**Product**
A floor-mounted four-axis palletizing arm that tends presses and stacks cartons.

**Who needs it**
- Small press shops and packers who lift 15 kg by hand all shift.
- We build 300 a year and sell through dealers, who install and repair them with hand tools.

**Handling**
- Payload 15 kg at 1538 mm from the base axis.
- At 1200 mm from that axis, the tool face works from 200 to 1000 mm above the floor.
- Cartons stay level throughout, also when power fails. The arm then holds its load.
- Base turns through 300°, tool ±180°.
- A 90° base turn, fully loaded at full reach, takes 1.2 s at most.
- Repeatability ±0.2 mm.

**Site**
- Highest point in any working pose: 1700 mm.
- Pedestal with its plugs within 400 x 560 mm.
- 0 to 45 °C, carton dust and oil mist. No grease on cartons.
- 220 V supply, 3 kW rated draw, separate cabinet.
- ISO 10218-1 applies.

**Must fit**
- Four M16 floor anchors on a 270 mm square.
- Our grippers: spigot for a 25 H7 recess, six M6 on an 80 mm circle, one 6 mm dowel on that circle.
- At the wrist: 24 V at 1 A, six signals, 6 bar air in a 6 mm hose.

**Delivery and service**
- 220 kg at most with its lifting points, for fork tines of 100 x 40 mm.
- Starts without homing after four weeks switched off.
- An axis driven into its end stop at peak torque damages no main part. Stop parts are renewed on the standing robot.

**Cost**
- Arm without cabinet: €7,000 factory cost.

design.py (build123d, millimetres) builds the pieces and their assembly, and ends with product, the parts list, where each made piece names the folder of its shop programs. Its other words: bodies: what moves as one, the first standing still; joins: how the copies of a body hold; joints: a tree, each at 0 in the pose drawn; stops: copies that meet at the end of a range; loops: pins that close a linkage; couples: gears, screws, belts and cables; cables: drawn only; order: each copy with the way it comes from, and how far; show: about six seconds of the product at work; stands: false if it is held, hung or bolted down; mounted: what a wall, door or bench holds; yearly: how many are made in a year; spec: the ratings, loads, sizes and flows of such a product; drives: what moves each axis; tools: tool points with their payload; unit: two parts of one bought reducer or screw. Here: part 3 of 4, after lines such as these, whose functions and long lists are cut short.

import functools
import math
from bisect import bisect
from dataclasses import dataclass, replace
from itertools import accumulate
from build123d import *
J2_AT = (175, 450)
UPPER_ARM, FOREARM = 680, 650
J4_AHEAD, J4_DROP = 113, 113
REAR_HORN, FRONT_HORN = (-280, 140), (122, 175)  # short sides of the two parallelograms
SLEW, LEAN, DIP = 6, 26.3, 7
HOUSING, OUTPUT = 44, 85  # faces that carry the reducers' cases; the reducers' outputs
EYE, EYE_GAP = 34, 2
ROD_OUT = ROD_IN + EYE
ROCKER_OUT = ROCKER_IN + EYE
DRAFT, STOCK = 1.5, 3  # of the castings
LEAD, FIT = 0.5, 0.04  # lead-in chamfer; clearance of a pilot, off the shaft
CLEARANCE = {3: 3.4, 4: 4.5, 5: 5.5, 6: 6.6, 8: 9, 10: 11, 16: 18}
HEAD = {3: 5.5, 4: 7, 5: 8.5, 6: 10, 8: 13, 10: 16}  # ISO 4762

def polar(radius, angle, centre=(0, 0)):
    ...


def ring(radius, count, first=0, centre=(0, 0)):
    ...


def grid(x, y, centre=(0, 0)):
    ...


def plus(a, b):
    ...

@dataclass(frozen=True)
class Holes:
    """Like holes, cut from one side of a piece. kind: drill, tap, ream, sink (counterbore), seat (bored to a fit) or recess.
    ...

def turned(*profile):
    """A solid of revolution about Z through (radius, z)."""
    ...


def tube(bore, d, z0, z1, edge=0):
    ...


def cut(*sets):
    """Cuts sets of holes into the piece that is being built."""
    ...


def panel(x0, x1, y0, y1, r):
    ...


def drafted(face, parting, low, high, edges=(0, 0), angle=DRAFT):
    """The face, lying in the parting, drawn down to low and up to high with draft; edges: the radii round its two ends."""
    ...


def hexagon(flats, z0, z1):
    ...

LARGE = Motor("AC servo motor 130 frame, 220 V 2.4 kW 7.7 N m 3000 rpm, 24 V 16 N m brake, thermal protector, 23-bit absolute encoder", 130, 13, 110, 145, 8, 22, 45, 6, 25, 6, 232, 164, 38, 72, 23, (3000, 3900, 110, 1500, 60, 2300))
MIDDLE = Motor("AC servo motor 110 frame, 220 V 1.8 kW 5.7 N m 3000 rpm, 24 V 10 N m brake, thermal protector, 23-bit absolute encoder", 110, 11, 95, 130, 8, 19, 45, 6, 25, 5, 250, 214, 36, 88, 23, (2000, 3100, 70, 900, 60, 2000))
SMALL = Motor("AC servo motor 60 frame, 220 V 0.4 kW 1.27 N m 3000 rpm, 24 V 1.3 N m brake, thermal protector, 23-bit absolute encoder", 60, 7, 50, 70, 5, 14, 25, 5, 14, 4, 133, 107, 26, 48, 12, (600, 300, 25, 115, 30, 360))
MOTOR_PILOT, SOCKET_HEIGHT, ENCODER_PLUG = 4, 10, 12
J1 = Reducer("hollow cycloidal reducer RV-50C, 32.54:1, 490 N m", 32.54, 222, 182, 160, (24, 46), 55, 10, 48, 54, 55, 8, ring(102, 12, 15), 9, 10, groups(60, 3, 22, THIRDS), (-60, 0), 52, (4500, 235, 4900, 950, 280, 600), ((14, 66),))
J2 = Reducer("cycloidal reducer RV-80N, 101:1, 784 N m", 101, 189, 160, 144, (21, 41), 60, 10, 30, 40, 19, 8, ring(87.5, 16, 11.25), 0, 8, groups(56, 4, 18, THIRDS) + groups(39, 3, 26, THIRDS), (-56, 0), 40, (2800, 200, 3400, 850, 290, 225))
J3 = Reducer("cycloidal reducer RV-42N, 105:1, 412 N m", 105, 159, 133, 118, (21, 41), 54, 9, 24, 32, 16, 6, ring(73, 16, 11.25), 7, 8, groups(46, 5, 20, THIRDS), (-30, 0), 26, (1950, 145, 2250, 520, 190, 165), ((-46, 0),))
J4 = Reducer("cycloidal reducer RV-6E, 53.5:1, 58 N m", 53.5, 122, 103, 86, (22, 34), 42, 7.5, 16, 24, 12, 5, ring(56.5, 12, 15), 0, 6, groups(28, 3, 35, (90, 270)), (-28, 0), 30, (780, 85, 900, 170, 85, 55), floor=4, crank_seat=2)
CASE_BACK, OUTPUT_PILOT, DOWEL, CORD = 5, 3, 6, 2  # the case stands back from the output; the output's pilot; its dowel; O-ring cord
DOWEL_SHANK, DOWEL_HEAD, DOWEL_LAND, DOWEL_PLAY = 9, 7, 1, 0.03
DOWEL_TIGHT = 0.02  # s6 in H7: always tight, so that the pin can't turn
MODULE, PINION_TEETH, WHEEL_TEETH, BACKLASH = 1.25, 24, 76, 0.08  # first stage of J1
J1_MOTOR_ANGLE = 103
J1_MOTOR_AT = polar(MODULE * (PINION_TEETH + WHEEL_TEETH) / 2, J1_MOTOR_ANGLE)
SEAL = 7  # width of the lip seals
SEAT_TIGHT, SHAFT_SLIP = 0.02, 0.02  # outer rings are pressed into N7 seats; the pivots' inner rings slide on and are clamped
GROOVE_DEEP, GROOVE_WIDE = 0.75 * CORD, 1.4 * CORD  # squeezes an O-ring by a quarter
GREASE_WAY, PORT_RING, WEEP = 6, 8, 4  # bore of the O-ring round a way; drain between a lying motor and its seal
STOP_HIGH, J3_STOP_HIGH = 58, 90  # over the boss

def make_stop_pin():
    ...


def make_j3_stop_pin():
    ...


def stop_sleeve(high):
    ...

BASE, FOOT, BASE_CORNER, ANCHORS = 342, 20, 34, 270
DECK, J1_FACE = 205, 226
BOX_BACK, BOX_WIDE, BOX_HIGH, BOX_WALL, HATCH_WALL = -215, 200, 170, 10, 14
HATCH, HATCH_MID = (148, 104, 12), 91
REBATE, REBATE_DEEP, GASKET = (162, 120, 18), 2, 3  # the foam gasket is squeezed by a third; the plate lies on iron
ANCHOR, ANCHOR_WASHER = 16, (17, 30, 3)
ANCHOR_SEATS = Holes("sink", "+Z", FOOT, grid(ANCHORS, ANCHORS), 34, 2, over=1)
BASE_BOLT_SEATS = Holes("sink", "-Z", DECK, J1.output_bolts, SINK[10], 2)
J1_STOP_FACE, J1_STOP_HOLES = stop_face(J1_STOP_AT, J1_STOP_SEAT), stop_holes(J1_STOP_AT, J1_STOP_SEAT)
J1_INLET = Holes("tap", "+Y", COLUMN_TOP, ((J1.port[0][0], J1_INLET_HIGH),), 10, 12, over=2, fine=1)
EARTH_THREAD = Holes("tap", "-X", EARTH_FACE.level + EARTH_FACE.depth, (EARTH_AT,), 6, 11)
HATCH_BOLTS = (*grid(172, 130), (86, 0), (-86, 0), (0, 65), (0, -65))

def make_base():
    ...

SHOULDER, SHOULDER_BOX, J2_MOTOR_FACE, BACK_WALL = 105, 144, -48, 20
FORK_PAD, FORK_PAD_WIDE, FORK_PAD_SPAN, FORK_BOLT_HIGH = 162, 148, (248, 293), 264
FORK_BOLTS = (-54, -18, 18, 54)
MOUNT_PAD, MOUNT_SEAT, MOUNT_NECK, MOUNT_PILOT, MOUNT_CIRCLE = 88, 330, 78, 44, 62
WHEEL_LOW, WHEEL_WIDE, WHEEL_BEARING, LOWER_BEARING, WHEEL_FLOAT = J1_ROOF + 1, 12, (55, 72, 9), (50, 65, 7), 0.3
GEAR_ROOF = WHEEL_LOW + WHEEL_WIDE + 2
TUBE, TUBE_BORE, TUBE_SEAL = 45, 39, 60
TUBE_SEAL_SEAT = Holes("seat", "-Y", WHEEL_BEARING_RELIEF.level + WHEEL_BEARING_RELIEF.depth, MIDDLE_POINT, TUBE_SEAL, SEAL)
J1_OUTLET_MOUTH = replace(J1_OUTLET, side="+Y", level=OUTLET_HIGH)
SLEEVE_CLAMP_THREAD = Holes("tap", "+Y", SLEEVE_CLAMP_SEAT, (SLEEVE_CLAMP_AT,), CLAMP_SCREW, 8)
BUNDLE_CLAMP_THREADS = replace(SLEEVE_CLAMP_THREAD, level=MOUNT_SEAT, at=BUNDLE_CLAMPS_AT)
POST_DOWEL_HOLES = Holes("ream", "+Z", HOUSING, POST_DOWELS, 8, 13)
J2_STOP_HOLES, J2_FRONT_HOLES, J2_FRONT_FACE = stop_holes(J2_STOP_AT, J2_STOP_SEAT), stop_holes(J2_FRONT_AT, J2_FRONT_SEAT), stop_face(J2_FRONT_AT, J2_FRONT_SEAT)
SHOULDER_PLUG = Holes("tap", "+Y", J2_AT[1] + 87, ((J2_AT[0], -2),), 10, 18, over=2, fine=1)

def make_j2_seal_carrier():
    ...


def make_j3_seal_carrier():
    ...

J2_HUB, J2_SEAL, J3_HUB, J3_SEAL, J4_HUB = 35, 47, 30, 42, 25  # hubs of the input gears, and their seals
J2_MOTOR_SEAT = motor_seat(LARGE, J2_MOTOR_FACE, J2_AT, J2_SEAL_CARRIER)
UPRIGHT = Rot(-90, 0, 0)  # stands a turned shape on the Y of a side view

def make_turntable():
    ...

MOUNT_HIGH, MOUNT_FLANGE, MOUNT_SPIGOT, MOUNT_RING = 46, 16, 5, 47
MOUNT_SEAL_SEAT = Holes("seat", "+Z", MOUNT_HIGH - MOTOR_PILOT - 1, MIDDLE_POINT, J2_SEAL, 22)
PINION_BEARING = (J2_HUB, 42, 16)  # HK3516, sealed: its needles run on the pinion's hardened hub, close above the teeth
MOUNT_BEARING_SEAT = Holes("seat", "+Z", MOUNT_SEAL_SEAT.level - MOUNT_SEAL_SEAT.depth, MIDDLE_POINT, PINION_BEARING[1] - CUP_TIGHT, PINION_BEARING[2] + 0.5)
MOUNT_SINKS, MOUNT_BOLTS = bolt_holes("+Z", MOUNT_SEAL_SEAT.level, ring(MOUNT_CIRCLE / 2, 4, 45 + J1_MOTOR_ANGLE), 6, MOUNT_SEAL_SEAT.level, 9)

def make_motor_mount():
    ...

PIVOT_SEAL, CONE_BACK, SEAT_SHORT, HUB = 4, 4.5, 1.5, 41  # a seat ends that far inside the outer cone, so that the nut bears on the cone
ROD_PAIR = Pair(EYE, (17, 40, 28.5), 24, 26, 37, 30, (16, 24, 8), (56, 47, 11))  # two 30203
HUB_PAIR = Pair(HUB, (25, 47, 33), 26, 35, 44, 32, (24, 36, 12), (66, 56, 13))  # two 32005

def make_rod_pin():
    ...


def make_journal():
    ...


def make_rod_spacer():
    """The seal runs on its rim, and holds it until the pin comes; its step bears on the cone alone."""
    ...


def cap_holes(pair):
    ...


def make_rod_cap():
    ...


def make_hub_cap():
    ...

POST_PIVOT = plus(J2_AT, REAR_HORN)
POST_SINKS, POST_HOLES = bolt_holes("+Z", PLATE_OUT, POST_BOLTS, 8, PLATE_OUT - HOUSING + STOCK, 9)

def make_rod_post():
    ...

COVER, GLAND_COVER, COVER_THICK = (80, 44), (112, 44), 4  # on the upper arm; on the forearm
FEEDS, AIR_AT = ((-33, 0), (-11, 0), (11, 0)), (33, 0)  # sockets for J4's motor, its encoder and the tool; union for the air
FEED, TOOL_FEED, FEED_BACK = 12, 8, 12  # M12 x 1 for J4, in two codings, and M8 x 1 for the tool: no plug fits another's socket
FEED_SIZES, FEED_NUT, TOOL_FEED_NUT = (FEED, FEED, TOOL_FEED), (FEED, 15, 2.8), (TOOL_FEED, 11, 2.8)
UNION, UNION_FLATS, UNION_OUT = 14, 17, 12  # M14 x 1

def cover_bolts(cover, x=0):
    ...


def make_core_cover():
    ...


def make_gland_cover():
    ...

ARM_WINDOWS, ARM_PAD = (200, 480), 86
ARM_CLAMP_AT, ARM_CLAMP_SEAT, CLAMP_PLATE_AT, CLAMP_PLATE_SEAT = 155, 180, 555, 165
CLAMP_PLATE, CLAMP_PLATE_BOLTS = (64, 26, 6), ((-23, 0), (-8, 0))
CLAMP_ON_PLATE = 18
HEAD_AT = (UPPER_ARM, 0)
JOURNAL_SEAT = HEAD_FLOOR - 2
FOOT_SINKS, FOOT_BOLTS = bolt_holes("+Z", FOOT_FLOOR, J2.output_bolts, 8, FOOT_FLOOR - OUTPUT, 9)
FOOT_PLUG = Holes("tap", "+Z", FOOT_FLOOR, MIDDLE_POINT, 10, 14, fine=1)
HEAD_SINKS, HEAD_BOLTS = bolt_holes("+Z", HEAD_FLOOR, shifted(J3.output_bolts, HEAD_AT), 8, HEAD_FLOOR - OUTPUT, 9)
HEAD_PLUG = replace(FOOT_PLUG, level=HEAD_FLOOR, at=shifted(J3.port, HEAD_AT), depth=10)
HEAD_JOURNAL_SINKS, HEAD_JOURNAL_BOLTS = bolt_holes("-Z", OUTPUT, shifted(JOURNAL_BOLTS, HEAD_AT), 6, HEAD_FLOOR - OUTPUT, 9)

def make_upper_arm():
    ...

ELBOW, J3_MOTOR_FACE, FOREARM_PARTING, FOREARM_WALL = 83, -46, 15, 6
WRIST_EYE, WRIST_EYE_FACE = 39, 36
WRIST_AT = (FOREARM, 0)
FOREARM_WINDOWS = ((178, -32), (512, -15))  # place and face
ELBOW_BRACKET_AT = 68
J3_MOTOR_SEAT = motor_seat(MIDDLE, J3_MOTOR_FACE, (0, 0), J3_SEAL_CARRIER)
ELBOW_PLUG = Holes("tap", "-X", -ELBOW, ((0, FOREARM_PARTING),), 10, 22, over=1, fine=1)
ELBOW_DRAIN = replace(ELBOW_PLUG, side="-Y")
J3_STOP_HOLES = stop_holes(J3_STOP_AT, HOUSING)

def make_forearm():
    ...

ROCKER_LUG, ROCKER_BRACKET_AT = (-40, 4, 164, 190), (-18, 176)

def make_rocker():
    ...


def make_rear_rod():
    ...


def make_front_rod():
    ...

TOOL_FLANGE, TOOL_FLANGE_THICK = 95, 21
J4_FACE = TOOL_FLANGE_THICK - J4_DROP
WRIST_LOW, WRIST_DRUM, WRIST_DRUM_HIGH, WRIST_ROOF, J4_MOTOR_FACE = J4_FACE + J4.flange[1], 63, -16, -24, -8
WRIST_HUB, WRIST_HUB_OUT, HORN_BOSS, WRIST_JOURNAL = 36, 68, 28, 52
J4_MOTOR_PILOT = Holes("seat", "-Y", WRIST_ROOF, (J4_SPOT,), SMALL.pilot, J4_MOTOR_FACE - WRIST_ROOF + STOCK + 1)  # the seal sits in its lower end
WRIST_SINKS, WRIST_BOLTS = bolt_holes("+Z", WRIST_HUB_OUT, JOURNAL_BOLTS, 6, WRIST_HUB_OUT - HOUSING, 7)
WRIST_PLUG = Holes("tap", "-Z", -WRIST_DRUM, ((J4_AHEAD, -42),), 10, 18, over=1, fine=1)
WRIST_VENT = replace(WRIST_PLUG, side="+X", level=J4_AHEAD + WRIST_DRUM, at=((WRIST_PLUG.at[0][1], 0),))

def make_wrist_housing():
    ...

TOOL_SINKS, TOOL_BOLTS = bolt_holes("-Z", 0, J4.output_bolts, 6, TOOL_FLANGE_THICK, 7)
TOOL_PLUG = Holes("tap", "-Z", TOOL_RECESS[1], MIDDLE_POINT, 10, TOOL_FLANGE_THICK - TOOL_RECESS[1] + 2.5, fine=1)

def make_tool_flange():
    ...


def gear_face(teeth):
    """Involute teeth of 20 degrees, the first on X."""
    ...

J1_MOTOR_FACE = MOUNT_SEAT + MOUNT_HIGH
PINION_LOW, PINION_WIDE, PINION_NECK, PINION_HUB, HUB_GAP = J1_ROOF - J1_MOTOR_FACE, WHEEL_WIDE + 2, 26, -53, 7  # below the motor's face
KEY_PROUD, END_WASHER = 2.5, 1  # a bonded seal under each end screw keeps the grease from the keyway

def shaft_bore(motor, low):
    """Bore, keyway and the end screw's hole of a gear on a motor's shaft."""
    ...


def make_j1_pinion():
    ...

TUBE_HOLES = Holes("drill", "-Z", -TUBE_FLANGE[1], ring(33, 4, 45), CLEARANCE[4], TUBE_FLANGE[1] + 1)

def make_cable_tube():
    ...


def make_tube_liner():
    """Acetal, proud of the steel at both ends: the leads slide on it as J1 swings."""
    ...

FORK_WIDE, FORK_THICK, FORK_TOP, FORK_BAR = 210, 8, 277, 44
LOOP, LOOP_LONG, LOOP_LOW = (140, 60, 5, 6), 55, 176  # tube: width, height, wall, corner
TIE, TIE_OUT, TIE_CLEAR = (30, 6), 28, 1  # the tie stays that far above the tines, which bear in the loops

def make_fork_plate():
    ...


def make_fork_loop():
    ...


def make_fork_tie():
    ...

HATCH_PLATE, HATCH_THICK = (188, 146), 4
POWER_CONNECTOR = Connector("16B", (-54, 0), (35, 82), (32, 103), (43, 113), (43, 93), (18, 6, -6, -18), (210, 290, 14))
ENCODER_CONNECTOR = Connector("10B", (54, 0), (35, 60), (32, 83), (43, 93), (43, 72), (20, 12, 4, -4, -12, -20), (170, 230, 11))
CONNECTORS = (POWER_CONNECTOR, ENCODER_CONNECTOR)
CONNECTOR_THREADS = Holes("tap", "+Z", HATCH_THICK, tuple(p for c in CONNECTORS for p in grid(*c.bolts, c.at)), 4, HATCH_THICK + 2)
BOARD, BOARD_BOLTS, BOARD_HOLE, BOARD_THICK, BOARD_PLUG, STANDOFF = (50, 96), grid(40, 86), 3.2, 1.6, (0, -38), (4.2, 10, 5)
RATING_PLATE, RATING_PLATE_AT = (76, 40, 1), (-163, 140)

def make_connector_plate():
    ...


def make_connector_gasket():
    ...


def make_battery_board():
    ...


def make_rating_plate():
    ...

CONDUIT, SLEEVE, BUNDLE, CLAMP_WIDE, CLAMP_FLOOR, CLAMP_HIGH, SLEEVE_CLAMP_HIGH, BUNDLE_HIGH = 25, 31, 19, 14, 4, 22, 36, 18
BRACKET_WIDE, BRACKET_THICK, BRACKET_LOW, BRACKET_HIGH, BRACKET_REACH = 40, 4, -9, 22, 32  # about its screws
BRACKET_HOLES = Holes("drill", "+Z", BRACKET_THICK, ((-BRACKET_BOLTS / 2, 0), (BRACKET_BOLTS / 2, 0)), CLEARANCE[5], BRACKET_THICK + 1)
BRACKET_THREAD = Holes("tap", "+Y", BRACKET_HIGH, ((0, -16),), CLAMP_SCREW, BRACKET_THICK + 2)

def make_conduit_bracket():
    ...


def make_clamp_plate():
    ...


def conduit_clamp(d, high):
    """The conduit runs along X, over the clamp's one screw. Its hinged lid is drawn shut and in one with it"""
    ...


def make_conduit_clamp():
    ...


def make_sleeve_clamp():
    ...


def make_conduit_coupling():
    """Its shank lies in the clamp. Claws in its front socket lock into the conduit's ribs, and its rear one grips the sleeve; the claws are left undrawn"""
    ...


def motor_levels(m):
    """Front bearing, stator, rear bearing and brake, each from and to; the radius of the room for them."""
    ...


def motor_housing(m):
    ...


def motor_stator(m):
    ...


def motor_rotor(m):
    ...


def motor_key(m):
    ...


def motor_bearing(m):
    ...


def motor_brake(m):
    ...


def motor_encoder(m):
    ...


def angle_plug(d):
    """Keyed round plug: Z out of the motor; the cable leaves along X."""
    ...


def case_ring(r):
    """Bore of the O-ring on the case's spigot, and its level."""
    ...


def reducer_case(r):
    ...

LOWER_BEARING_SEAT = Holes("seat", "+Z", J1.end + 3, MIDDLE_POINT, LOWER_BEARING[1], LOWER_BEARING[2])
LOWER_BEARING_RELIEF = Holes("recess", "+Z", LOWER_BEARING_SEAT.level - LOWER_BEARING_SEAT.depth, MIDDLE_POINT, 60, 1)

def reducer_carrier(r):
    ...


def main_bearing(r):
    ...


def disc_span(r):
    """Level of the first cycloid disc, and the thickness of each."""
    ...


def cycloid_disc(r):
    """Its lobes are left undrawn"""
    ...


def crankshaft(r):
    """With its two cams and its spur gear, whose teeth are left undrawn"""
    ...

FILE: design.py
def input_gear(r, motor, hub, gap):
    """On the motor's shaft; gap: from the reducer's output to the motor's face."""
    low, shoulder = r.gears[0] - gap, -motor.shaft_length - 3
    with BuildPart() as gear:
        add(turned((0, low), (r.pinion / 2 - LEAD, low), (r.pinion / 2, low + LEAD), (r.pinion / 2, shoulder), (hub / 2 - 1, shoulder), (hub / 2, shoulder + 2), (hub / 2, -HUB_GAP), (0, -HUB_GAP)))
        add(shaft_bore(motor, low), mode=Mode.SUBTRACT)
    return gear.part


def make_j1_centre_gear():
    low, top, sleeve = WHEEL_LOW - J1_FACE, GEAR_ROOF - J1_FACE, J1.pinion / 2
    foot, end, shoulder = (LOWER_BEARING[0] - SHAFT_SLIP) / 2, LOWER_BEARING_RELIEF.level, LOWER_BEARING_SEAT.level
    with BuildPart() as gear:
        extrude(Pos(0, 0, low) * gear_face(WHEEL_TEETH), WHEEL_WIDE, dir=(0, 0, 1))
        add(turned((0, end), (foot - LEAD, end), (foot, end + LEAD), (foot, shoulder), (sleeve, shoulder), (sleeve, low + 1), (sleeve + 2.5, low + 1), (sleeve + 2.5, top), (sleeve, top),
                   (sleeve, top + WHEEL_BEARING[2] - LEAD), (sleeve - LEAD, top + WHEEL_BEARING[2]), (0, top + WHEEL_BEARING[2])))
        Hole(TUBE / 2 + 0.5)
    return gear.part


# ---------------------------------------------------------------- standard parts
@functools.cache
def cap_screw(d, length):
    """ISO 4762."""
    with BuildPart() as screw:
        add(turned((0, -length), (d / 2 - 0.1 * d, -length), (d / 2, 0.1 * d - length), (d / 2, 0), (HEAD[d] / 2, 0), (HEAD[d] / 2, 0.9 * d), (HEAD[d] / 2 - 0.1 * d, d), (0, d)))
        with BuildSketch(Plane.XY.offset(d)):
            RegularPolygon({3: 2.5, 4: 3, 5: 4, 6: 5, 8: 6, 10: 8}[d] / 2, 6, major_radius=False)
        extrude(amount=-0.55 * d, mode=Mode.SUBTRACT)
    return screw.part


def make_output_dowel():
    """Diamond pin. Its round shank lies under Z = 0; four flats at 30 degrees leave two lands on its head, toward +Y and -Y."""
    shank, head = (DOWEL + DOWEL_TIGHT) / 2, (DOWEL - DOWEL_PLAY) / 2
    tip = math.sqrt(head**2 - (DOWEL_LAND / 2) ** 2) + DOWEL_LAND / 2 / math.tan(math.radians(30))
    waist = tip * math.tan(math.radians(30))
    with BuildPart() as pin:
        with BuildSketch():
            Polygon((waist, 0), (0, tip), (-waist, 0), (0, -tip), align=None)
        extrude(amount=DOWEL_HEAD)
        add(turned((0, 0), (head, 0), (head, DOWEL_HEAD - 2), (head - 0.8, DOWEL_HEAD), (0, DOWEL_HEAD)), mode=Mode.INTERSECT)
        add(turned((0, -DOWEL_SHANK), (shank - LEAD, -DOWEL_SHANK), (shank, LEAD - DOWEL_SHANK), (shank, 0), (0, 0)))
    return pin.part


def thin_nut(d, flats, high):
    with BuildPart() as nut:
        add(hexagon(flats, 0, high))
        Hole(d / 2)
    return nut.part


def bearing_rings(size, split):
    r, wide = size[0] / 2, size[2]
    return turned((r, 0.3), (r + 0.3, 0), (split / 2, 0), (split / 2, wide), (r + 0.3, wide), (r, wide - 0.3)), tube(split + 0.4, size[1], 0, size[2], 0.3)


def deep_groove_rings(size, split):
    (inner, outer), wide = bearing_rings(size, split), size[2]
    return inner + tube(split - 1, split + 3, wide / 3, 2 * wide / 3), outer - tube(split, split + 3.4, wide / 3 - 0.02, 2 * wide / 3 + 0.02)


def taper_rings(pair):
    (bore, d, wide), back = pair.bearing, (pair.bearing[2] - pair.cups) / 2
    rib, race, row = pair.ribs / 2, pair.ribs / 2 - 1.5, back + 4
    cones = turned((bore / 2, LEAD), (bore / 2 + LEAD, 0), (rib, 0), (rib, row), (race, row), (race, wide - row), (rib, wide - row), (rib, wide), (bore / 2 + LEAD, wide), (bore / 2, wide - LEAD))
    cups = tube(pair.ribs + 0.4, d, back, wide - back, 0.3) + tube(2 * race + 0.4, pair.ribs + 1, row + 0.05, wide - row - 0.05)
    return cones, cups


def lip_seal(shaft, d, wide=SEAL):
    r, out, wall = shaft / 2, d / 2, min(1.5, wide / 4)
    return turned((r + wall / 1.5, 0), (out - 0.4, 0), (out, 0.4), (out, wide), (out - wall, wide), (out - wall, wall), (r + wall / 0.75, wall), (r + wall / 0.75, wide - 1), (r, wide - 1), (r, wide - 1 - wall))


def o_ring(bore):
    with BuildPart() as part:
        Torus((bore + CORD) / 2, CORD / 2)
    return part.part


def make_grease_plug():
    with BuildPart() as plug:
        add(tube(0, 10, -8, 0, LEAD))
        add(hexagon(5, -4, 0), mode=Mode.SUBTRACT)
    return plug.part


def make_standoff():
    (d, long, thread_long), head = STANDOFF, STANDOFF[0] / 2 + 0.08
    return turned((0, 0), (head, 0), (head, 1.5), (d / 2 - 0.05, 1.5), (d / 2 - 0.05, long), (1.5, long), (1.5, long - thread_long), (0, long - thread_long))


EARTH_TAG = 20  # from the ring's middle to the lead


def make_earth_terminal():
    with BuildPart() as terminal:
        with BuildSketch():
            Circle(6)
            Rectangle(6, EARTH_TAG, align=(Align.CENTER, Align.MIN))
            Circle(3.2, mode=Mode.SUBTRACT)
        extrude(amount=1)
        add(Pos(0, 0, 3) * UPRIGHT * tube(0, 5.6, EARTH_TAG - 9, EARTH_TAG))
    return terminal.part


def feed_through(d):
    """A socket that goes into its cover from behind, with its lead on; Z = 0 is the cover's outer face."""
    r, back = d / 2, -COVER_THICK - FEED_BACK
    return turned((0, back), (r, back), (r + 2, back + 2), (r + 2, -COVER_THICK), (r, -COVER_THICK), (r, SOCKET_HEIGHT), (0, SOCKET_HEIGHT))


def make_socket_cap():
    return tube(0, TOOL_FEED + 4, 3, SOCKET_HEIGHT + 3, LEAD) - tube(0, TOOL_FEED, 3, SOCKET_HEIGHT + 0.5)


def make_anchor_bolt():
    """Its length is the site's: the shank is drawn down to the floor"""
    with BuildPart() as bolt:
        add([hexagon(1.5 * ANCHOR, 0, 10), tube(0, ANCHOR, ANCHOR_SEATS.depth - ANCHOR_WASHER[2] - FOOT, 1)])
    return bolt.part


def make_air_union():
    with BuildPart() as union:
        add([hexagon(UNION_FLATS, 0, 6), tube(0, UNION, -COVER_THICK - FEED_BACK, 0, LEAD), tube(0, UNION - 2, 0, UNION_OUT, LEAD)])
        Hole(AIR / 2 + 0.05)
    return union.part


def end_washer(m):
    return tube(m.end_screw + 0.1, HEAD[m.end_screw], -END_WASHER, 0)


CONNECTOR_FOOT, CONNECTOR_HIGH, HOOD_HIGH = 4, 28, 56
POWER, J4_POWER, SIGNAL, AIR = 9, 6, 5, 6  # diameters of the cables and the hose


def connector_socket(c):
    with BuildPart() as socket:
        with BuildSketch():
            RectangleRounded(*c.foot, 4)
            with Locations(*grid(*c.bolts)):
                Circle(CLEARANCE[4] / 2, mode=Mode.SUBTRACT)
        extrude(amount=CONNECTOR_FOOT)
        with BuildSketch():
            RectangleRounded(*c.hood, 4)
        extrude(amount=CONNECTOR_HIGH)
        with BuildSketch():
            RectangleRounded(c.cut[0] - 2, c.cut[1] - 3, 2)
        extrude(amount=-HATCH_THICK - 5)
        with Locations(*[(way * (c.hood[0] / 2 + 1.5), 0, CONNECTOR_HIGH - 6) for way in (1, -1)]):
            Box(3, c.hood[1] - 16, 26)  # locking levers
    return socket.part


def harness_clamp(c, sizes):
    """The grip frame on the back of a socket takes the pull of its leads. Its two halves are drawn in one"""
    back = -HATCH_THICK - 5
    with BuildPart() as frame:
        with BuildSketch(Plane.YZ):
            with Locations((0, back)):
                Rectangle(c.cut[1] - 4, 34, align=(Align.CENTER, Align.MAX))
                Rectangle(c.cut[1] - 9, 22, align=(Align.CENTER, Align.MAX), mode=Mode.SUBTRACT)
        extrude(amount=7, both=True)
        cut(*[Holes("sink", "+Z", back - 22, ((0, pin),), d + 0.2, 13) for pin, d in zip(c.pins, sizes)])
    return frame.part


def connector_hood(c):
    top, (wide, long) = CONNECTOR_HIGH + HOOD_HIGH, c.hood
    with BuildPart() as hood:
        add(drafted(panel(-wide / 2, wide / 2, -long / 2, long / 2, 7), CONNECTOR_HIGH, CONNECTOR_HIGH, top, (0, 4), 2))
        add([hexagon(27, top, top + 6), turned((0, top), (12, top), (12, top + 10), (14, top + 10), (14, top + 22), (10, top + 28), (0, top + 28))])
    return hood.part


# ---------------------------------------------------------------- where everything stands
def side_view(at, angle=0):
    return Pos(at[0], 0, at[1]) * Rot(90, 0, 0) * Rot(0, 0, angle)


J3_AT = polar(UPPER_ARM, 90 + LEAN, J2_AT)
PIVOT_AT = polar(FOREARM, -DIP, J3_AT)
FLIP = Rot(180, 0, 0)
FLOOR, TABLE = Rot(0, 0, SLEW), side_view((0, 0))
ARM, FORE = side_view(J2_AT, 90 + LEAN), side_view(J3_AT, -DIP)
ROCK, WRIST = side_view(J3_AT), side_view(PIVOT_AT)
REAR, FRONT = side_view(POST_PIVOT, 90 + LEAN), side_view(plus(J3_AT, FRONT_HORN), -DIP)
TOOL = Pos(PIVOT_AT[0] + J4_AHEAD, 0, PIVOT_AT[1] - J4_DROP)
J1_CASE, J1_CARRIER = Pos(0, 0, J1_FACE), FLOOR * Pos(0, 0, J1_FACE)
J2_CASE, J2_CARRIER = TABLE * Pos(*J2_AT, OUTPUT) * FLIP, ARM * Pos(0, 0, OUTPUT) * FLIP
J3_CASE, J3_CARRIER = FORE * Pos(0, 0, OUTPUT) * FLIP, ARM * Pos(*HEAD_AT, OUTPUT) * FLIP
J4_CASE = J4_CARRIER = TOOL * Pos(0, 0, TOOL_FLANGE_THICK)
MOUNT = Pos(*J1_MOTOR_AT, MOUNT_SEAT)
J1_MOTOR = Pos(*J1_MOTOR_AT, J1_MOTOR_FACE)
J2_MOTOR = TABLE * Pos(*J2_AT, J2_MOTOR_FACE) * FLIP * Rot(0, 0, 90)
J3_MOTOR = FORE * Pos(0, 0, J3_MOTOR_FACE) * FLIP * Rot(0, 0, 180)
J4_MOTOR = TOOL * Pos(0, 0, J4_DROP + J4_MOTOR_FACE) * Rot(0, 0, -90)
J1_ROTOR, J2_ROTOR, J3_ROTOR, J4_ROTOR = J1_MOTOR * Rot(0, 0, J1_MOTOR_ANGLE + 180 / PINION_TEETH), J2_MOTOR, J3_MOTOR, J4_MOTOR
J2_GAP, J3_GAP, J4_GAP = OUTPUT - J2_MOTOR_FACE, OUTPUT - J3_MOTOR_FACE, J4_MOTOR_FACE - J4_FACE
HATCH_FACE = FLOOR * Location(Plane((BOX_BACK, 0, HATCH_MID), x_dir=(0, -1, 0), z_dir=(-1, 0, 0)))
EARTH = FLOOR * Location(Plane(EARTH_THREAD.points()[0], x_dir=(0, -1, 0), z_dir=(-1, 0, 0)))
HATCH_OUTSIDE = HATCH_FACE * Pos(0, 0, HATCH_THICK)
BOARD_PLACE = HATCH_OUTSIDE * Pos(0, 0, -STANDOFF[1]) * Rot(0, 180, 0)
SOCKETS = [HATCH_OUTSIDE * Pos(*c.at) for c in CONNECTORS]
LABEL = FLOOR * Pos(RATING_PLATE_AT[0], -BOX_WIDE / 2, 0) * Rot(90 - DRAFT, 0, 0) * Pos(0, RATING_PLATE_AT[1])
FORKS = [Rot(0, 0, turn) * TABLE * Pos(0, FORK_BOLT_HIGH, FORK_PAD) for turn in (0, 180)]
LOOP_MID = LOOP_LOW + LOOP[1] / 2 - FORK_BOLT_HIGH
ROCKER_BRACKET = ROCK * Pos(*ROCKER_BRACKET_AT, ROCKER_OUT)
ELBOW_BRACKET = FORE * Pos(0, ELBOW_BRACKET_AT, J3_MOTOR_FACE - BRACKET_THICK)
ON_BRACKET = Pos(*BRACKET_THREAD.points()[0]) * UPRIGHT * Rot(0, 0, 90)
CLAMP_PLATE_PLACE = ARM * Pos(CLAMP_PLATE_AT, 0, CLAMP_PLATE_SEAT)
SLEEVE_CLAMP = TABLE * Pos(*SLEEVE_CLAMP_THREAD.points()[0]) * UPRIGHT
COUPLING = SLEEVE_CLAMP * Pos(0, 0, SLEEVE_CLAMP_HIGH) * Rot(0, 90, 0)
BUNDLE_CLAMPS = [TABLE * Pos(*at) * UPRIGHT * Rot(0, 0, turn) for at, turn in zip(BUNDLE_CLAMP_THREADS.points(), (90, 180))]
J2_SEAL_PLACE, J3_SEAL_PLACE = TABLE * J2_MOTOR_SEAT[1].seats()[0], FORE * J3_MOTOR_SEAT[1].seats()[0]
ARM_CLAMPS = [ARM * Pos(ARM_CLAMP_AT, 0, ARM_CLAMP_SEAT), CLAMP_PLATE_PLACE * Pos(CLAMP_ON_PLATE, 0, CLAMP_PLATE[2])]
ARM_COVERS = [ARM * Pos(x, 0, ARM_PAD) * FLIP for x in ARM_WINDOWS]
GLAND_COVERS = [FORE * Pos(x, 0, face) * FLIP * Rot(0, 0, turn) for (x, face), turn in zip(FOREARM_WINDOWS, (0, 180))]
REAR_FEEDS, FRONT_FEEDS = ([cover * Pos(*at, COVER_THICK) for at in (*FEEDS, AIR_AT)] for cover in GLAND_COVERS)  # motor, encoder, tool, air
REAR_PLUGS, FRONT_PLUGS = [feed * Rot(0, 0, -90) for feed in REAR_FEEDS[:3]], [FRONT_FEEDS[0] * Rot(0, 0, 180), FRONT_FEEDS[1] * Rot(0, 0, 125)]
J1_STOP, J3_STOP = FLOOR * J1_STOP_HOLES[0].places()[0], FORE * J3_STOP_HOLES[0].places()[0]
J2_STOPS = [TABLE * guide.places()[0] for guide, _ in (J2_STOP_HOLES, J2_FRONT_HOLES)]
# The pivots, each seen from its cap: Z = 0 is the face that the cap lies on.
POST_EYE, HORN_EYE = REAR * Pos(0, 0, ROD_OUT), FRONT * Pos(*WRIST_AT, ROD_OUT)
REAR_EYE, FRONT_EYE, HUB_EYE = (ROCK * Pos(*at, ROCKER_OUT) for at in (REAR_HORN, FRONT_HORN, (0, 0)))
WRIST_PIVOT = FORE * Pos(*WRIST_AT, WRIST_EYE_FACE - HUB) * FLIP
PIN_UNDER = Pos(0, 0, -2 * EYE - EYE_GAP)


def on(place, points, z=0):
    return [place * Pos(*p, z) for p in points]


def within(place, places):
    return [place * p for p in places]


def in_eye(eye, pair, up=0):
    """A place in an eye, that far from its inner face."""
    return eye * Pos(0, 0, up - pair.long)


def case_screws(place, r):
    return [place * Pos(*at, r.flange[0] + r.sunk) * FLIP for at in r.case_bolts]


def main_bearings(place, r):
    return [place * Pos(0, 0, z) for z in (r.front - r.bearing, r.end - r.bearing)]


def discs(place, r):
    return [place * Pos(0, 0, k * (disc_span(r)[1] + 0.5)) for k in (0, 1)]


def key_place(rotor, m):
    return rotor * Pos((m.shaft - 0.02) / 2 + KEY_PROUD - m.key, 0, sum(m.key_span) / 2)


def end_screw(rotor, m, low):
    return rotor * Pos(0, 0, low + m.end_screw + 1) * FLIP


def port_ring(place, r):
    return place * Pos(*r.port[0], -GROOVE_DEEP / 2)


def plugs(motor, m, turn):
    """The power and the encoder plug; turn: which way their cables leave."""
    return [motor * Pos(*at) * UPRIGHT * Rot(0, 0, turn) for at in m.sockets]


J1_PLUGS, J2_PLUGS, J3_PLUGS, J4_PLUGS = plugs(J1_MOTOR, LARGE, 0), plugs(J2_MOTOR, LARGE, 0), plugs(J3_MOTOR, MIDDLE, 180), plugs(J4_MOTOR, SMALL, 180)


def copies(piece, places):
    return [place * piece for place in places]


if __name__ == "__main__":
    rod_pin, journal, rod_spacer, rod_cap, hub_cap = make_rod_pin(), make_journal(), make_rod_spacer(), make_rod_cap(), make_hub_cap()
    (rod_cones, rod_cups), (hub_cones, hub_cups) = taper_rings(ROD_PAIR), taper_rings(HUB_PAIR)
    rod_seal, hub_seal = (lip_seal(pair.track, pair.lip, PIVOT_SEAL) for pair in (ROD_PAIR, HUB_PAIR))
    rod_nut, hub_nut = thin_nut(*ROD_PAIR.nut), thin_nut(*HUB_PAIR.nut)
    gear_inner, gear_outer = deep_groove_rings(WHEEL_BEARING, 63)
    lower_inner, lower_outer = deep_groove_rings(LOWER_BEARING, 57)
    conduit_bracket, clamp, grease_plug = make_conduit_bracket(), make_conduit_clamp(), make_grease_plug()
    stop_pin, sleeve, output_dowel = make_stop_pin(), stop_sleeve(STOP_HIGH), make_output_dowel()
    assembly = Compound(children=[
        FLOOR * make_base(),  # Base-1
        J1_CARRIER * reducer_carrier(J1),  # J1 reducer carrier-1
        *copies(cycloid_disc(J1), discs(J1_CARRIER, J1)),  # J1 cycloid disc
        *copies(crankshaft(J1), on(J1_CARRIER, ring(J1.cranks, 3, 60))),  # J1 crankshaft
        J1_CARRIER * Pos(0, 0, GROOVE_DEEP / 2) * o_ring(J1.face_ring),  # J1 face O-ring-1
        J1_CARRIER * Pos(*J1.dowel) * output_dowel,  # Output dowel-1
        *copies(cap_screw(10, 35), within(FLOOR, BASE_BOLT_SEATS.seats())),  # J1 output screw
        port_ring(J1_CARRIER, J1) * o_ring(PORT_RING),  # Port O-ring-1
        FLOOR * J1_INLET.places(1)[0] * grease_plug,  # Grease plug-1
        J1_CARRIER * LOWER_BEARING_SEAT.seats()[0] * lower_outer,  # J1 centre bearing outer ring-1
        J1_CARRIER * make_cable_tube(),  # Cable tube-1
        J1_CARRIER * make_tube_liner(),  # Tube liner-1
        *copies(cap_screw(4, 12), within(J1_CARRIER, TUBE_HOLES.places())),  # Tube screw
        J1_STOP * stop_pin,  # J1 stop pin-1
        J1_STOP * sleeve,  # J1 stop sleeve-1
        EARTH * make_earth_terminal(),  # Earth terminal-1
        EARTH * Pos(0, 0, 1) * cap_screw(6, 10),  # Earth screw-1
        *copies(tube(*ANCHOR_WASHER[:2], 0, ANCHOR_WASHER[2]), within(FLOOR, ANCHOR_SEATS.seats())),  # Anchor washer
        *copies(make_anchor_bolt(), within(FLOOR, ANCHOR_SEATS.places(ANCHOR_SEATS.depth - ANCHOR_WASHER[2]))),  # Anchor bolt
        LABEL * make_rating_plate(),  # Rating plate-1
        HATCH_FACE * Pos(0, 0, -REBATE_DEEP) * make_connector_gasket(),  # Connector gasket-1
        HATCH_FACE * make_connector_plate(),  # Connector plate-1
        *copies(cap_screw(5, 10), on(HATCH_OUTSIDE, HATCH_BOLTS)),  # Plate screw
        SOCKETS[0] * connector_socket(POWER_CONNECTOR),  # Power socket-1
        SOCKETS[0] * connector_hood(POWER_CONNECTOR),  # Power hood-1
        SOCKETS[1] * connector_socket(ENCODER_CONNECTOR),  # Encoder socket-1
        SOCKETS[1] * connector_hood(ENCODER_CONNECTOR),  # Encoder hood-1
        SOCKETS[0] * harness_clamp(POWER_CONNECTOR, (POWER, POWER, POWER, J4_POWER)),  # Power harness clamp-1
        SOCKETS[1] * harness_clamp(ENCODER_CONNECTOR, (*[SIGNAL] * 5, AIR)),  # Encoder harness clamp-1
        *copies(cap_screw(4, 8), within(HATCH_FACE, CONNECTOR_THREADS.places(-CONNECTOR_FOOT))),  # Connector screw
        *copies(make_standoff(), on(BOARD_PLACE, BOARD_BOLTS, -STANDOFF[1])),  # Standoff
        BOARD_PLACE * make_battery_board(),  # Battery board-1
        *copies(cap_screw(3, 5), on(BOARD_PLACE, BOARD_BOLTS, BOARD_THICK)),  # Board screw
        TABLE * make_turntable(),  # Turntable-1
        J1_CASE * reducer_case(J1),  # J1 reducer case-1
        *copies(main_bearing(J1), main_bearings(J1_CASE, J1)),  # J1 main bearing
        J1_CASE * Pos(0, 0, case_ring(J1)[1]) * o_ring(case_ring(J1)[0]),  # J1 case O-ring-1
        *copies(cap_screw(8, 25), case_screws(J1_CASE, J1)),  # J1 case screw
        Pos(0, 0, GEAR_ROOF) * gear_outer,  # Gear bearing outer ring-1
        TABLE * TUBE_SEAL_SEAT.seats()[0] * lip_seal(TUBE, TUBE_SEAL),  # Tube seal-1

        *copies(grease_plug, within(TABLE, J1_OUTLET_MOUTH.places(1) + SHOULDER_PLUG.places())),  # Grease plug
        MOUNT * make_motor_mount(),  # Motor mount-1
        *copies(cap_screw(6, 40), within(MOUNT, MOUNT_SINKS.seats())),  # Mount screw
        MOUNT * Pos(0, 0, GROOVE_DEEP / 2) * o_ring(MOUNT_RING),  # Mount O-ring-1
        MOUNT * MOUNT_BEARING_SEAT.seats()[0] * tube(PINION_BEARING[0] + FIT, PINION_BEARING[1], 0, PINION_BEARING[2], LEAD),  # Pinion bearing-1
        *copies(lip_seal(J2_HUB, J2_SEAL), [MOUNT * MOUNT_SEAL_SEAT.places(MOUNT_SEAL_SEAT.depth - SEAL)[0] * FLIP, J2_SEAL_PLACE * Pos(0, 0, 1)]),  # Pinion seal
        J2_SEAL_PLACE * make_j2_seal_carrier(),  # J2 seal carrier-1
        J1_MOTOR * motor_housing(LARGE),  # J1 motor housing-1
        J1_MOTOR * motor_stator(LARGE),  # J1 motor stator-1
        J1_MOTOR * motor_brake(LARGE),  # J1 motor brake-1
        J1_MOTOR * motor_encoder(LARGE),  # J1 motor encoder-1
        *copies(motor_bearing(LARGE), [J1_MOTOR * Pos(0, 0, motor_levels(LARGE)[k][0]) for k in (0, 2)]),  # J1 motor bearing
        *copies(cap_screw(8, 25), on(J1_MOTOR, LARGE.bolts, LARGE.flange)),  # J1 motor screw
        J1_PLUGS[0] * angle_plug(LARGE.power_plug),  # J1 power plug-1
        J1_PLUGS[1] * angle_plug(ENCODER_PLUG),  # J1 encoder plug-1
        TABLE * make_rod_post(),  # Rod post-1
        *copies(cap_screw(8, 30), within(TABLE, POST_SINKS.seats())),  # Post screw
        *copies(tube(0, 8, 0, 24, 0.8), within(TABLE, POST_DOWEL_HOLES.places(12))),  # Post dowel
        POST_EYE * PIN_UNDER * rod_pin,  # Rod pin-1
        in_eye(POST_EYE, ROD_PAIR, -EYE_GAP) * rod_spacer,  # Rod spacer-1
        in_eye(POST_EYE, ROD_PAIR, CONE_BACK) * rod_cones,  # Rod bearing inner ring-1
        in_eye(POST_EYE, ROD_PAIR, ROD_PAIR.top) * rod_nut,  # Rod nut-1
        *copies(stop_pin, J2_STOPS),  # J2 stop pin
        *copies(sleeve, J2_STOPS),  # J2 stop sleeve
        J2_CASE * reducer_case(J2),  # J2 reducer case-1
        *copies(main_bearing(J2), main_bearings(J2_CASE, J2)),  # J2 main bearing
        J2_CASE * Pos(0, 0, case_ring(J2)[1]) * o_ring(case_ring(J2)[0]),  # J2 case O-ring-1
        *copies(cap_screw(8, 35), case_screws(J2_CASE, J2)),  # J2 case screw
        J2_MOTOR * motor_housing(LARGE),  # J2 motor housing-1
        J2_MOTOR * motor_stator(LARGE),  # J2 motor stator-1
        J2_MOTOR * motor_brake(LARGE),  # J2 motor brake-1
        J2_MOTOR * motor_encoder(LARGE),  # J2 motor encoder-1
        *copies(motor_bearing(LARGE), [J2_MOTOR * Pos(0, 0, motor_levels(LARGE)[k][0]) for k in (0, 2)]),  # J2 motor bearing
        *copies(cap_screw(8, 25), on(J2_MOTOR, LARGE.bolts, LARGE.flange)),  # J2 motor screw
        J2_PLUGS[0] * angle_plug(LARGE.power_plug),  # J2 power plug-1
        J2_PLUGS[1] * angle_plug(ENCODER_PLUG),  # J2 encoder plug-1
        SLEEVE_CLAMP * make_sleeve_clamp(),  # Sleeve clamp-1
        COUPLING * make_conduit_coupling(),  # Conduit coupling-1
        *copies(conduit_clamp(BUNDLE, BUNDLE_HIGH), BUNDLE_CLAMPS),  # Bundle clamp
        *copies(cap_screw(4, 10), [place * Pos(0, 0, CLAMP_FLOOR) for place in (SLEEVE_CLAMP, *BUNDLE_CLAMPS)]),  # Clamp screw
        *copies(make_fork_plate(), FORKS),  # Fork plate
        *copies(make_fork_loop(), [fork * Pos(side * (FORK_WIDE - LOOP_LONG) / 2, LOOP_MID, FORK_THICK + LOOP[0] / 2) for fork in FORKS for side in (1, -1)]),  # Fork loop
        *copies(make_fork_tie(), [fork * Pos(0, LOOP_MID + (LOOP[1] + TIE[1]) / 2 - LOOP[2] + TIE_CLEAR, FORK_THICK + TIE_OUT) for fork in FORKS]),  # Fork tie
        *copies(cap_screw(10, 25), [fork * Pos(x, 0, FORK_THICK) for fork in FORKS for x in FORK_BOLTS]),  # Fork screw
        ARM * make_upper_arm(),  # Upper arm-1
        J2_CARRIER * reducer_carrier(J2),  # J2 reducer carrier-1
        *copies(cycloid_disc(J2), discs(J2_CARRIER, J2)),  # J2 cycloid disc
        *copies(crankshaft(J2), on(J2_CARRIER, ring(J2.cranks, 3, 60))),  # J2 crankshaft
        J2_CARRIER * Pos(0, 0, GROOVE_DEEP / 2) * o_ring(J2.face_ring),  # J2 face O-ring-1
        J2_CARRIER * Pos(*J2.dowel) * output_dowel,  # Output dowel-2
        *copies(cap_screw(8, 35), within(ARM, FOOT_SINKS.seats())),  # J2 output screw
        J3_CARRIER * reducer_carrier(J3),  # J3 reducer carrier-1
        *copies(cycloid_disc(J3), discs(J3_CARRIER, J3)),  # J3 cycloid disc
        *copies(crankshaft(J3), on(J3_CARRIER, ring(J3.cranks, 3, 60))),  # J3 crankshaft
        J3_CARRIER * Pos(0, 0, GROOVE_DEEP / 2) * o_ring(J3.face_ring),  # J3 face O-ring-1
        J3_CARRIER * Pos(*J3.dowel) * output_dowel,  # Output dowel-3
        *copies(cap_screw(8, 30), within(ARM, HEAD_SINKS.seats())),  # J3 output screw
        port_ring(J3_CARRIER, J3) * o_ring(PORT_RING),  # Port O-ring-2
        *copies(grease_plug, within(ARM, FOOT_PLUG.places() + HEAD_PLUG.places())),  # Grease plug
        ARM * Pos(*HEAD_AT, JOURNAL_SEAT) * journal,  # Journal-1
        in_eye(HUB_EYE, HUB_PAIR, CONE_BACK) * hub_cones,  # Hub bearing inner ring-1
        in_eye(HUB_EYE, HUB_PAIR, HUB_PAIR.top) * hub_nut,  # Hub nut-1
        *copies(cap_screw(6, 25), within(ARM, HEAD_JOURNAL_SINKS.seats())),  # Journal screw
        *copies(make_core_cover(), ARM_COVERS),  # Core cover
        *copies(cap_screw(4, 10), [p for cover in ARM_COVERS for p in on(cover, cover_bolts(COVER), COVER_THICK)]),  # Cover screw
        CLAMP_PLATE_PLACE * make_clamp_plate(),  # Clamp plate-1
        *copies(cap_screw(4, 12), on(CLAMP_PLATE_PLACE, CLAMP_PLATE_BOLTS, CLAMP_PLATE[2])),  # Clamp plate screw
        *copies(clamp, ARM_CLAMPS),  # Conduit clamp
        *copies(cap_screw(4, 10), [place * Pos(0, 0, CLAMP_FLOOR) for place in ARM_CLAMPS]),  # Clamp screw
        FORE * make_forearm(),  # Forearm-1
        J3_CASE * reducer_case(J3),  # J3 reducer case-1
        *copies(main_bearing(J3), main_bearings(J3_CASE, J3)),  # J3 main bearing
        J3_CASE * Pos(0, 0, case_ring(J3)[1]) * o_ring(case_ring(J3)[0]),  # J3 case O-ring-1
        *copies(cap_screw(6, 25), case_screws(J3_CASE, J3)),  # J3 case screw
        J3_MOTOR * motor_housing(MIDDLE),  # J3 motor housing-1
        J3_MOTOR * motor_stator(MIDDLE),  # J3 motor stator-1
        J3_MOTOR * motor_brake(MIDDLE),  # J3 motor brake-1
        J3_MOTOR * motor_encoder(MIDDLE),  # J3 motor encoder-1
        *copies(motor_bearing(MIDDLE), [J3_MOTOR * Pos(0, 0, motor_levels(MIDDLE)[k][0]) for k in (0, 2)]),  # J3 motor bearing
        *copies(cap_screw(8, 25), on(J3_MOTOR, MIDDLE.bolts, MIDDLE.flange)),  # J3 motor screw
        J3_PLUGS[0] * angle_plug(MIDDLE.power_plug),  # J3 power plug-1
        J3_PLUGS[1] * angle_plug(ENCODER_PLUG),  # J3 encoder plug-1
        J3_SEAL_PLACE * make_j3_seal_carrier(),  # J3 seal carrier-1
        J3_SEAL_PLACE * Pos(0, 0, 1) * lip_seal(J3_HUB, J3_SEAL),  # J3 seal-1
        *copies(grease_plug, within(FORE, ELBOW_PLUG.places(1) + ELBOW_DRAIN.places(1))),  # Grease plug
        in_eye(WRIST_PIVOT, HUB_PAIR, CONE_BACK) * hub_cups,  # Hub bearing outer ring-1
        in_eye(WRIST_PIVOT, HUB_PAIR) * hub_seal,  # Hub seal-1
        WRIST_PIVOT * hub_cap,  # Wrist cap-1
        *copies(cap_screw(3, 10), within(WRIST_PIVOT, cap_holes(HUB_PAIR)[0].seats())),  # Wrist cap screw
        *copies(make_gland_cover(), GLAND_COVERS),  # Gland cover
        *copies(cap_screw(4, 10), [p for cover in GLAND_COVERS for p in on(cover, cover_bolts(GLAND_COVER), COVER_THICK)]),  # Cover screw
        *copies(feed_through(FEED), [REAR_FEEDS[0], FRONT_FEEDS[0]]),  # Power feed-through
        *copies(feed_through(FEED), [REAR_FEEDS[1], FRONT_FEEDS[1]]),  # Encoder feed-through
        *copies(feed_through(TOOL_FEED), [REAR_FEEDS[2], FRONT_FEEDS[2]]),  # Tool feed-through
        *copies(thin_nut(*FEED_NUT), REAR_FEEDS[:2] + FRONT_FEEDS[:2]),  # Feed-through nut
        *copies(thin_nut(*TOOL_FEED_NUT), [REAR_FEEDS[2], FRONT_FEEDS[2]]),  # Tool feed-through nut
        *copies(make_air_union(), [REAR_FEEDS[3], FRONT_FEEDS[3]]),  # Air union
        *copies(angle_plug(FEED), [REAR_PLUGS[0], FRONT_PLUGS[0]]),  # Forearm power plug
        *copies(angle_plug(FEED), [REAR_PLUGS[1], FRONT_PLUGS[1]]),  # Forearm encoder plug
        REAR_PLUGS[2] * angle_plug(TOOL_FEED),  # Tool plug-1
        FRONT_FEEDS[2] * make_socket_cap(),  # Socket cap-1
        J3_STOP * make_j3_stop_pin(),  # J3 stop pin-1
        J3_STOP * stop_sleeve(J3_STOP_HIGH),  # J3 stop sleeve-1
        ELBOW_BRACKET * conduit_bracket,  # Conduit bracket-1
        *copies(cap_screw(5, 12), on(ELBOW_BRACKET * FLIP, BRACKET_HOLES.at)),  # Bracket screw
        ELBOW_BRACKET * ON_BRACKET * clamp,  # Conduit clamp-3
        ELBOW_BRACKET * ON_BRACKET * Pos(0, 0, CLAMP_FLOOR) * cap_screw(4, 8),  # Bracket clamp screw-1
        WRIST * make_wrist_housing(),  # Wrist housing-1
        WRIST * Pos(0, 0, WRIST_JOURNAL) * FLIP * journal,  # Journal-2
        in_eye(WRIST_PIVOT, HUB_PAIR, CONE_BACK) * hub_cones,  # Hub bearing inner ring-2
        in_eye(WRIST_PIVOT, HUB_PAIR, HUB_PAIR.top) * hub_nut,  # Hub nut-2
        *copies(cap_screw(6, 20), within(WRIST, WRIST_SINKS.seats())),  # Wrist screw
        *copies(grease_plug, within(WRIST, WRIST_PLUG.places(1) + WRIST_VENT.places(1))),  # Grease plug
        WRIST * J4_MOTOR_PILOT.places(SEAL)[0] * lip_seal(J4_HUB, SMALL.pilot),  # J4 seal-1
        HORN_EYE * PIN_UNDER * rod_pin,  # Rod pin-2
        in_eye(HORN_EYE, ROD_PAIR, -EYE_GAP) * rod_spacer,  # Rod spacer-2
        in_eye(HORN_EYE, ROD_PAIR, CONE_BACK) * rod_cones,  # Rod bearing inner ring-2
        in_eye(HORN_EYE, ROD_PAIR, ROD_PAIR.top) * rod_nut,  # Rod nut-2
        J4_CASE * reducer_case(J4),  # J4 reducer case-1
        *copies(main_bearing(J4), main_bearings(J4_CASE, J4)),  # J4 main bearing
        J4_CASE * Pos(0, 0, case_ring(J4)[1]) * o_ring(case_ring(J4)[0]),  # J4 case O-ring-1
        *copies(cap_screw(5, 20), case_screws(J4_CASE, J4)),  # J4 case screw
        J4_MOTOR * motor_housing(SMALL),  # J4 motor housing-1
        J4_MOTOR * motor_stator(SMALL),  # J4 motor stator-1
        J4_MOTOR * motor_brake(SMALL),  # J4 motor brake-1
        J4_MOTOR * motor_encoder(SMALL),  # J4 motor encoder-1
        *copies(motor_bearing(SMALL), [J4_MOTOR * Pos(0, 0, motor_levels(SMALL)[k][0]) for k in (0, 2)]),  # J4 motor bearing
        *copies(cap_screw(5, 16), on(J4_MOTOR, SMALL.bolts, SMALL.flange)),  # J4 motor screw
        J4_PLUGS[0] * angle_plug(SMALL.power_plug),  # J4 power plug-1
        J4_PLUGS[1] * angle_plug(ENCODER_PLUG),  # J4 encoder plug-1
        TOOL * make_tool_flange(),  # Tool flange-1
        J4_CARRIER * reducer_carrier(J4),  # J4 reducer carrier-1
        *copies(cycloid_disc(J4), discs(J4_CARRIER, J4)),  # J4 cycloid disc
        *copies(crankshaft(J4), on(J4_CARRIER, ring(J4.cranks, 3, 60))),  # J4 crankshaft
        J4_CARRIER * Pos(0, 0, GROOVE_DEEP / 2) * o_ring(J4.face_ring),  # J4 face O-ring-1
        J4_CARRIER * Pos(*J4.dowel) * output_dowel,  # Output dowel-4
        *copies(cap_screw(6, 25), within(TOOL, TOOL_SINKS.seats())),  # J4 output screw
        *copies(grease_plug, within(TOOL, TOOL_PLUG.places())),  # Grease plug
        ROCK * make_rocker(),  # Rocker-1
        in_eye(HUB_EYE, HUB_PAIR, CONE_BACK) * hub_cups,  # Hub bearing outer ring-2
        in_eye(HUB_EYE, HUB_PAIR) * hub_seal,  # Hub seal-2
        HUB_EYE * hub_cap,  # Hub cap-1
        *copies(cap_screw(3, 10), within(HUB_EYE, cap_holes(HUB_PAIR)[0].seats())),  # Hub cap screw
        in_eye(REAR_EYE, ROD_PAIR, CONE_BACK) * rod_cups,  # Rod bearing outer ring-1
        in_eye(REAR_EYE, ROD_PAIR) * rod_seal,  # Rod seal-1
        REAR_EYE * rod_cap,  # Horn cap-1
        *copies(cap_screw(3, 10), within(REAR_EYE, cap_holes(ROD_PAIR)[0].seats())),  # Horn cap screw
        in_eye(FRONT_EYE, ROD_PAIR, CONE_BACK) * rod_cups,  # Rod bearing outer ring-2
        in_eye(FRONT_EYE, ROD_PAIR) * rod_seal,  # Rod seal-2
        FRONT_EYE * rod_cap,  # Horn cap-2
        *copies(cap_screw(3, 10), within(FRONT_EYE, cap_holes(ROD_PAIR)[0].seats())),  # Horn cap screw
        ROCKER_BRACKET * conduit_bracket,  # Conduit bracket-2
        *copies(cap_screw(5, 12), within(ROCKER_BRACKET, BRACKET_HOLES.places())),  # Bracket screw
        ROCKER_BRACKET * ON_BRACKET * clamp,  # Conduit clamp-4
        ROCKER_BRACKET * ON_BRACKET * Pos(0, 0, CLAMP_FLOOR) * cap_screw(4, 8),  # Bracket clamp screw-2
        REAR * make_rear_rod(),  # Rear rod-1
        in_eye(POST_EYE, ROD_PAIR, CONE_BACK) * rod_cups,  # Rod bearing outer ring-3
        in_eye(POST_EYE, ROD_PAIR) * rod_seal,  # Rod seal-3
        POST_EYE * rod_cap,  # Rod cap-1
        *copies(cap_screw(3, 10), within(POST_EYE, cap_holes(ROD_PAIR)[0].seats())),  # Rod cap screw
        REAR_EYE * PIN_UNDER * rod_pin,  # Rod pin-3
        in_eye(REAR_EYE, ROD_PAIR, -EYE_GAP) * rod_spacer,  # Rod spacer-3
        in_eye(REAR_EYE, ROD_PAIR, CONE_BACK) * rod_cones,  # Rod bearing inner ring-3
        in_eye(REAR_EYE, ROD_PAIR, ROD_PAIR.top) * rod_nut,  # Rod nut-3
        FRONT * make_front_rod(),  # Front rod-1
        in_eye(HORN_EYE, ROD_PAIR, CONE_BACK) * rod_cups,  # Rod bearing outer ring-4
        in_eye(HORN_EYE, ROD_PAIR) * rod_seal,  # Rod seal-4
        HORN_EYE * rod_cap,  # Rod cap-2
        *copies(cap_screw(3, 10), within(HORN_EYE, cap_holes(ROD_PAIR)[0].seats())),  # Rod cap screw
        FRONT_EYE * PIN_UNDER * rod_pin,  # Rod pin-4
        in_eye(FRONT_EYE, ROD_PAIR, -EYE_GAP) * rod_spacer,  # Rod spacer-4
        in_eye(FRONT_EYE, ROD_PAIR, CONE_BACK) * rod_cones,  # Rod bearing inner ring-4
        in_eye(FRONT_EYE, ROD_PAIR, ROD_PAIR.top) * rod_nut,  # Rod nut-4
        J1_CASE * Rot(0, 0, J1_MOTOR_ANGLE) * make_j1_centre_gear(),  # J1 centre gear-1
        Pos(0, 0, GEAR_ROOF) * gear_inner,  # Gear bearing inner ring-1
        J1_CASE * LOWER_BEARING_SEAT.seats()[0] * lower_inner,  # J1 centre bearing inner ring-1
        J1_ROTOR * motor_rotor(LARGE),  # J1 motor rotor-1
        key_place(J1_ROTOR, LARGE) * motor_key(LARGE),  # J1 key-1
        J1_ROTOR * make_j1_pinion(),  # J1 pinion-1
        end_screw(J1_ROTOR, LARGE, PINION_LOW) * cap_screw(6, 40),  # J1 end screw-1
        end_screw(J1_ROTOR, LARGE, PINION_LOW) * end_washer(LARGE),  # J1 end seal-1
        J2_ROTOR * motor_rotor(LARGE),  # J2 motor rotor-1
        key_place(J2_ROTOR, LARGE) * motor_key(LARGE),  # J2 key-1
        J2_ROTOR * input_gear(J2, LARGE, J2_HUB, J2_GAP),  # J2 input gear-1
        end_screw(J2_ROTOR, LARGE, J2.gears[0] - J2_GAP) * cap_screw(6, 30),  # J2 end screw-1
        end_screw(J2_ROTOR, LARGE, J2.gears[0] - J2_GAP) * end_washer(LARGE),  # J2 end seal-1
        J3_ROTOR * motor_rotor(MIDDLE),  # J3 motor rotor-1
        key_place(J3_ROTOR, MIDDLE) * motor_key(MIDDLE),  # J3 key-1
        J3_ROTOR * input_gear(J3, MIDDLE, J3_HUB, J3_GAP),  # J3 input gear-1
        end_screw(J3_ROTOR, MIDDLE, J3.gears[0] - J3_GAP) * cap_screw(5, 30),  # J3 end screw-1
        end_screw(J3_ROTOR, MIDDLE, J3.gears[0] - J3_GAP) * end_washer(MIDDLE),  # J3 end seal-1
        J4_ROTOR * motor_rotor(SMALL),  # J4 motor rotor-1
        key_place(J4_ROTOR, SMALL) * motor_key(SMALL),  # J4 key-1
        J4_ROTOR * input_gear(J4, SMALL, J4_HUB, J4_GAP),  # J4 input gear-1
        end_screw(J4_ROTOR, SMALL, J4.gears[0] - J4_GAP) * cap_screw(4, 16),  # J4 end screw-1
        end_screw(J4_ROTOR, SMALL, J4.gears[0] - J4_GAP) * end_washer(SMALL),  # J4 end seal-1
    ])

# What each body carries: piece and count.
CARRIED = {
    "base": {"Base": 1, "J1 reducer carrier": 1, "J1 cycloid disc": 2, "J1 crankshaft": 3, "J1 face O-ring": 1, "Output dowel": 1, "J1 output screw": 9, "Cable tube": 1, "Tube liner": 1, "Tube screw": 4,
        "J1 stop pin": 1, "J1 stop sleeve": 1, "Earth terminal": 1, "Earth screw": 1, "Rating plate": 1, "Connector gasket": 1, "Connector plate": 1, "Plate screw": 8, "Power socket": 1,
        "Power hood": 1, "Encoder socket": 1, "Encoder hood": 1, "Power harness clamp": 1, "Encoder harness clamp": 1, "Connector screw": 8, "Standoff": 4, "Battery board": 1,
        "Board screw": 4, "Port O-ring": 1, "Grease plug": 1, "J1 centre bearing outer ring": 1, "Anchor washer": 4, "Anchor bolt": 4},
    "turntable": {"Turntable": 1, "J1 reducer case": 1, "J1 main bearing": 2, "J1 case O-ring": 1, "J1 case screw": 12, "Gear bearing outer ring": 1, "Tube seal": 1, "Grease plug": 2,
        "Motor mount": 1, "Mount screw": 4, "Mount O-ring": 1, "Pinion bearing": 1, "Pinion seal": 2, "J1 motor housing": 1, "J1 motor stator": 1, "J1 motor brake": 1, "J1 motor encoder": 1,
        "J1 motor bearing": 2, "J1 motor screw": 4, "J1 power plug": 1, "J1 encoder plug": 1, "Rod post": 1, "Post screw": 6, "Post dowel": 2, "Rod pin": 1, "Rod spacer": 1,
        "Rod bearing inner ring": 1, "Rod nut": 1, "J2 stop pin": 2, "J2 stop sleeve": 2, "J2 reducer case": 1, "J2 main bearing": 2, "J2 case O-ring": 1, "J2 case screw": 16,
        "J2 motor housing": 1, "J2 motor stator": 1, "J2 motor brake": 1, "J2 motor encoder": 1, "J2 motor bearing": 2, "J2 motor screw": 4, "J2 power plug": 1, "J2 encoder plug": 1,
        "J2 seal carrier": 1, "Sleeve clamp": 1, "Conduit coupling": 1, "Bundle clamp": 2, "Clamp screw": 3, "Fork plate": 2, "Fork loop": 4, "Fork tie": 2, "Fork screw": 8},
    "upper arm": {"Upper arm": 1, "J2 reducer carrier": 1, "J2 cycloid disc": 2, "J2 crankshaft": 3, "J2 face O-ring": 1, "Output dowel": 2, "J2 output screw": 21, "J3 reducer carrier": 1,
        "J3 cycloid disc": 2, "J3 crankshaft": 3, "J3 face O-ring": 1, "J3 output screw": 15, "Port O-ring": 1, "Grease plug": 2, "Journal": 1, "Hub bearing inner ring": 1, "Hub nut": 1,
        "Journal screw": 6, "Core cover": 2, "Cover screw": 8, "Clamp plate": 1, "Clamp plate screw": 2, "Conduit clamp": 2, "Clamp screw": 2},
    "forearm": {"Forearm": 1, "J3 reducer case": 1, "J3 main bearing": 2, "J3 case O-ring": 1, "J3 case screw": 16, "J3 motor housing": 1, "J3 motor stator": 1, "J3 motor brake": 1,
        "J3 motor encoder": 1, "J3 motor bearing": 2, "J3 motor screw": 4, "J3 power plug": 1, "J3 encoder plug": 1, "J3 seal carrier": 1, "J3 seal": 1, "Grease plug": 2, "Hub bearing outer ring": 1, "Hub seal": 1,
        "Wrist cap": 1, "Wrist cap screw": 4, "Gland cover": 2, "Cover screw": 8, "Conduit bracket": 1, "Bracket screw": 2, "Conduit clamp": 1, "Bracket clamp screw": 1,
        "Power feed-through": 2, "Encoder feed-through": 2, "Tool feed-through": 2, "Feed-through nut": 4, "Tool feed-through nut": 2, "Air union": 2,
        "Forearm power plug": 2, "Forearm encoder plug": 2, "Tool plug": 1, "Socket cap": 1, "J3 stop pin": 1, "J3 stop sleeve": 1},
    "wrist": {"Wrist housing": 1, "Journal": 1, "Hub bearing inner ring": 1, "Hub nut": 1, "Wrist screw": 6, "Grease plug": 2, "J4 seal": 1, "Rod pin": 1, "Rod spacer": 1,
        "Rod bearing inner ring": 1, "Rod nut": 1, "J4 reducer case": 1, "J4 main bearing": 2, "J4 case O-ring": 1, "J4 case screw": 12, "J4 motor housing": 1, "J4 motor stator": 1,
        "J4 motor brake": 1, "J4 motor encoder": 1, "J4 motor bearing": 2, "J4 motor screw": 4, "J4 power plug": 1, "J4 encoder plug": 1},
    "flange": {"Tool flange": 1, "J4 reducer carrier": 1, "J4 cycloid disc": 2, "J4 crankshaft": 3, "J4 face O-ring": 1, "Output dowel": 1, "J4 output screw": 6, "Grease plug": 1},
    "rocker": {"Rocker": 1, "Hub bearing outer ring": 1, "Hub seal": 1, "Hub cap": 1, "Hub cap screw": 4, "Rod bearing outer ring": 2, "Rod seal": 2, "Horn cap": 2, "Horn cap screw": 8, "Conduit bracket": 1,
        "Bracket screw": 2, "Conduit clamp": 1, "Bracket clamp screw": 1},
    "rear rod": {"Rear rod": 1, "Rod bearing outer ring": 1, "Rod seal": 1, "Rod cap": 1, "Rod cap screw": 4, "Rod pin": 1, "Rod spacer": 1, "Rod bearing inner ring": 1, "Rod nut": 1},
    "front rod": {"Front rod": 1, "Rod bearing outer ring": 1, "Rod seal": 1, "Rod cap": 1, "Rod cap screw": 4, "Rod pin": 1, "Rod spacer": 1, "Rod bearing inner ring": 1, "Rod nut": 1},
    "J1 centre gear": {"J1 centre gear": 1, "Gear bearing inner ring": 1, "J1 centre bearing inner ring": 1},
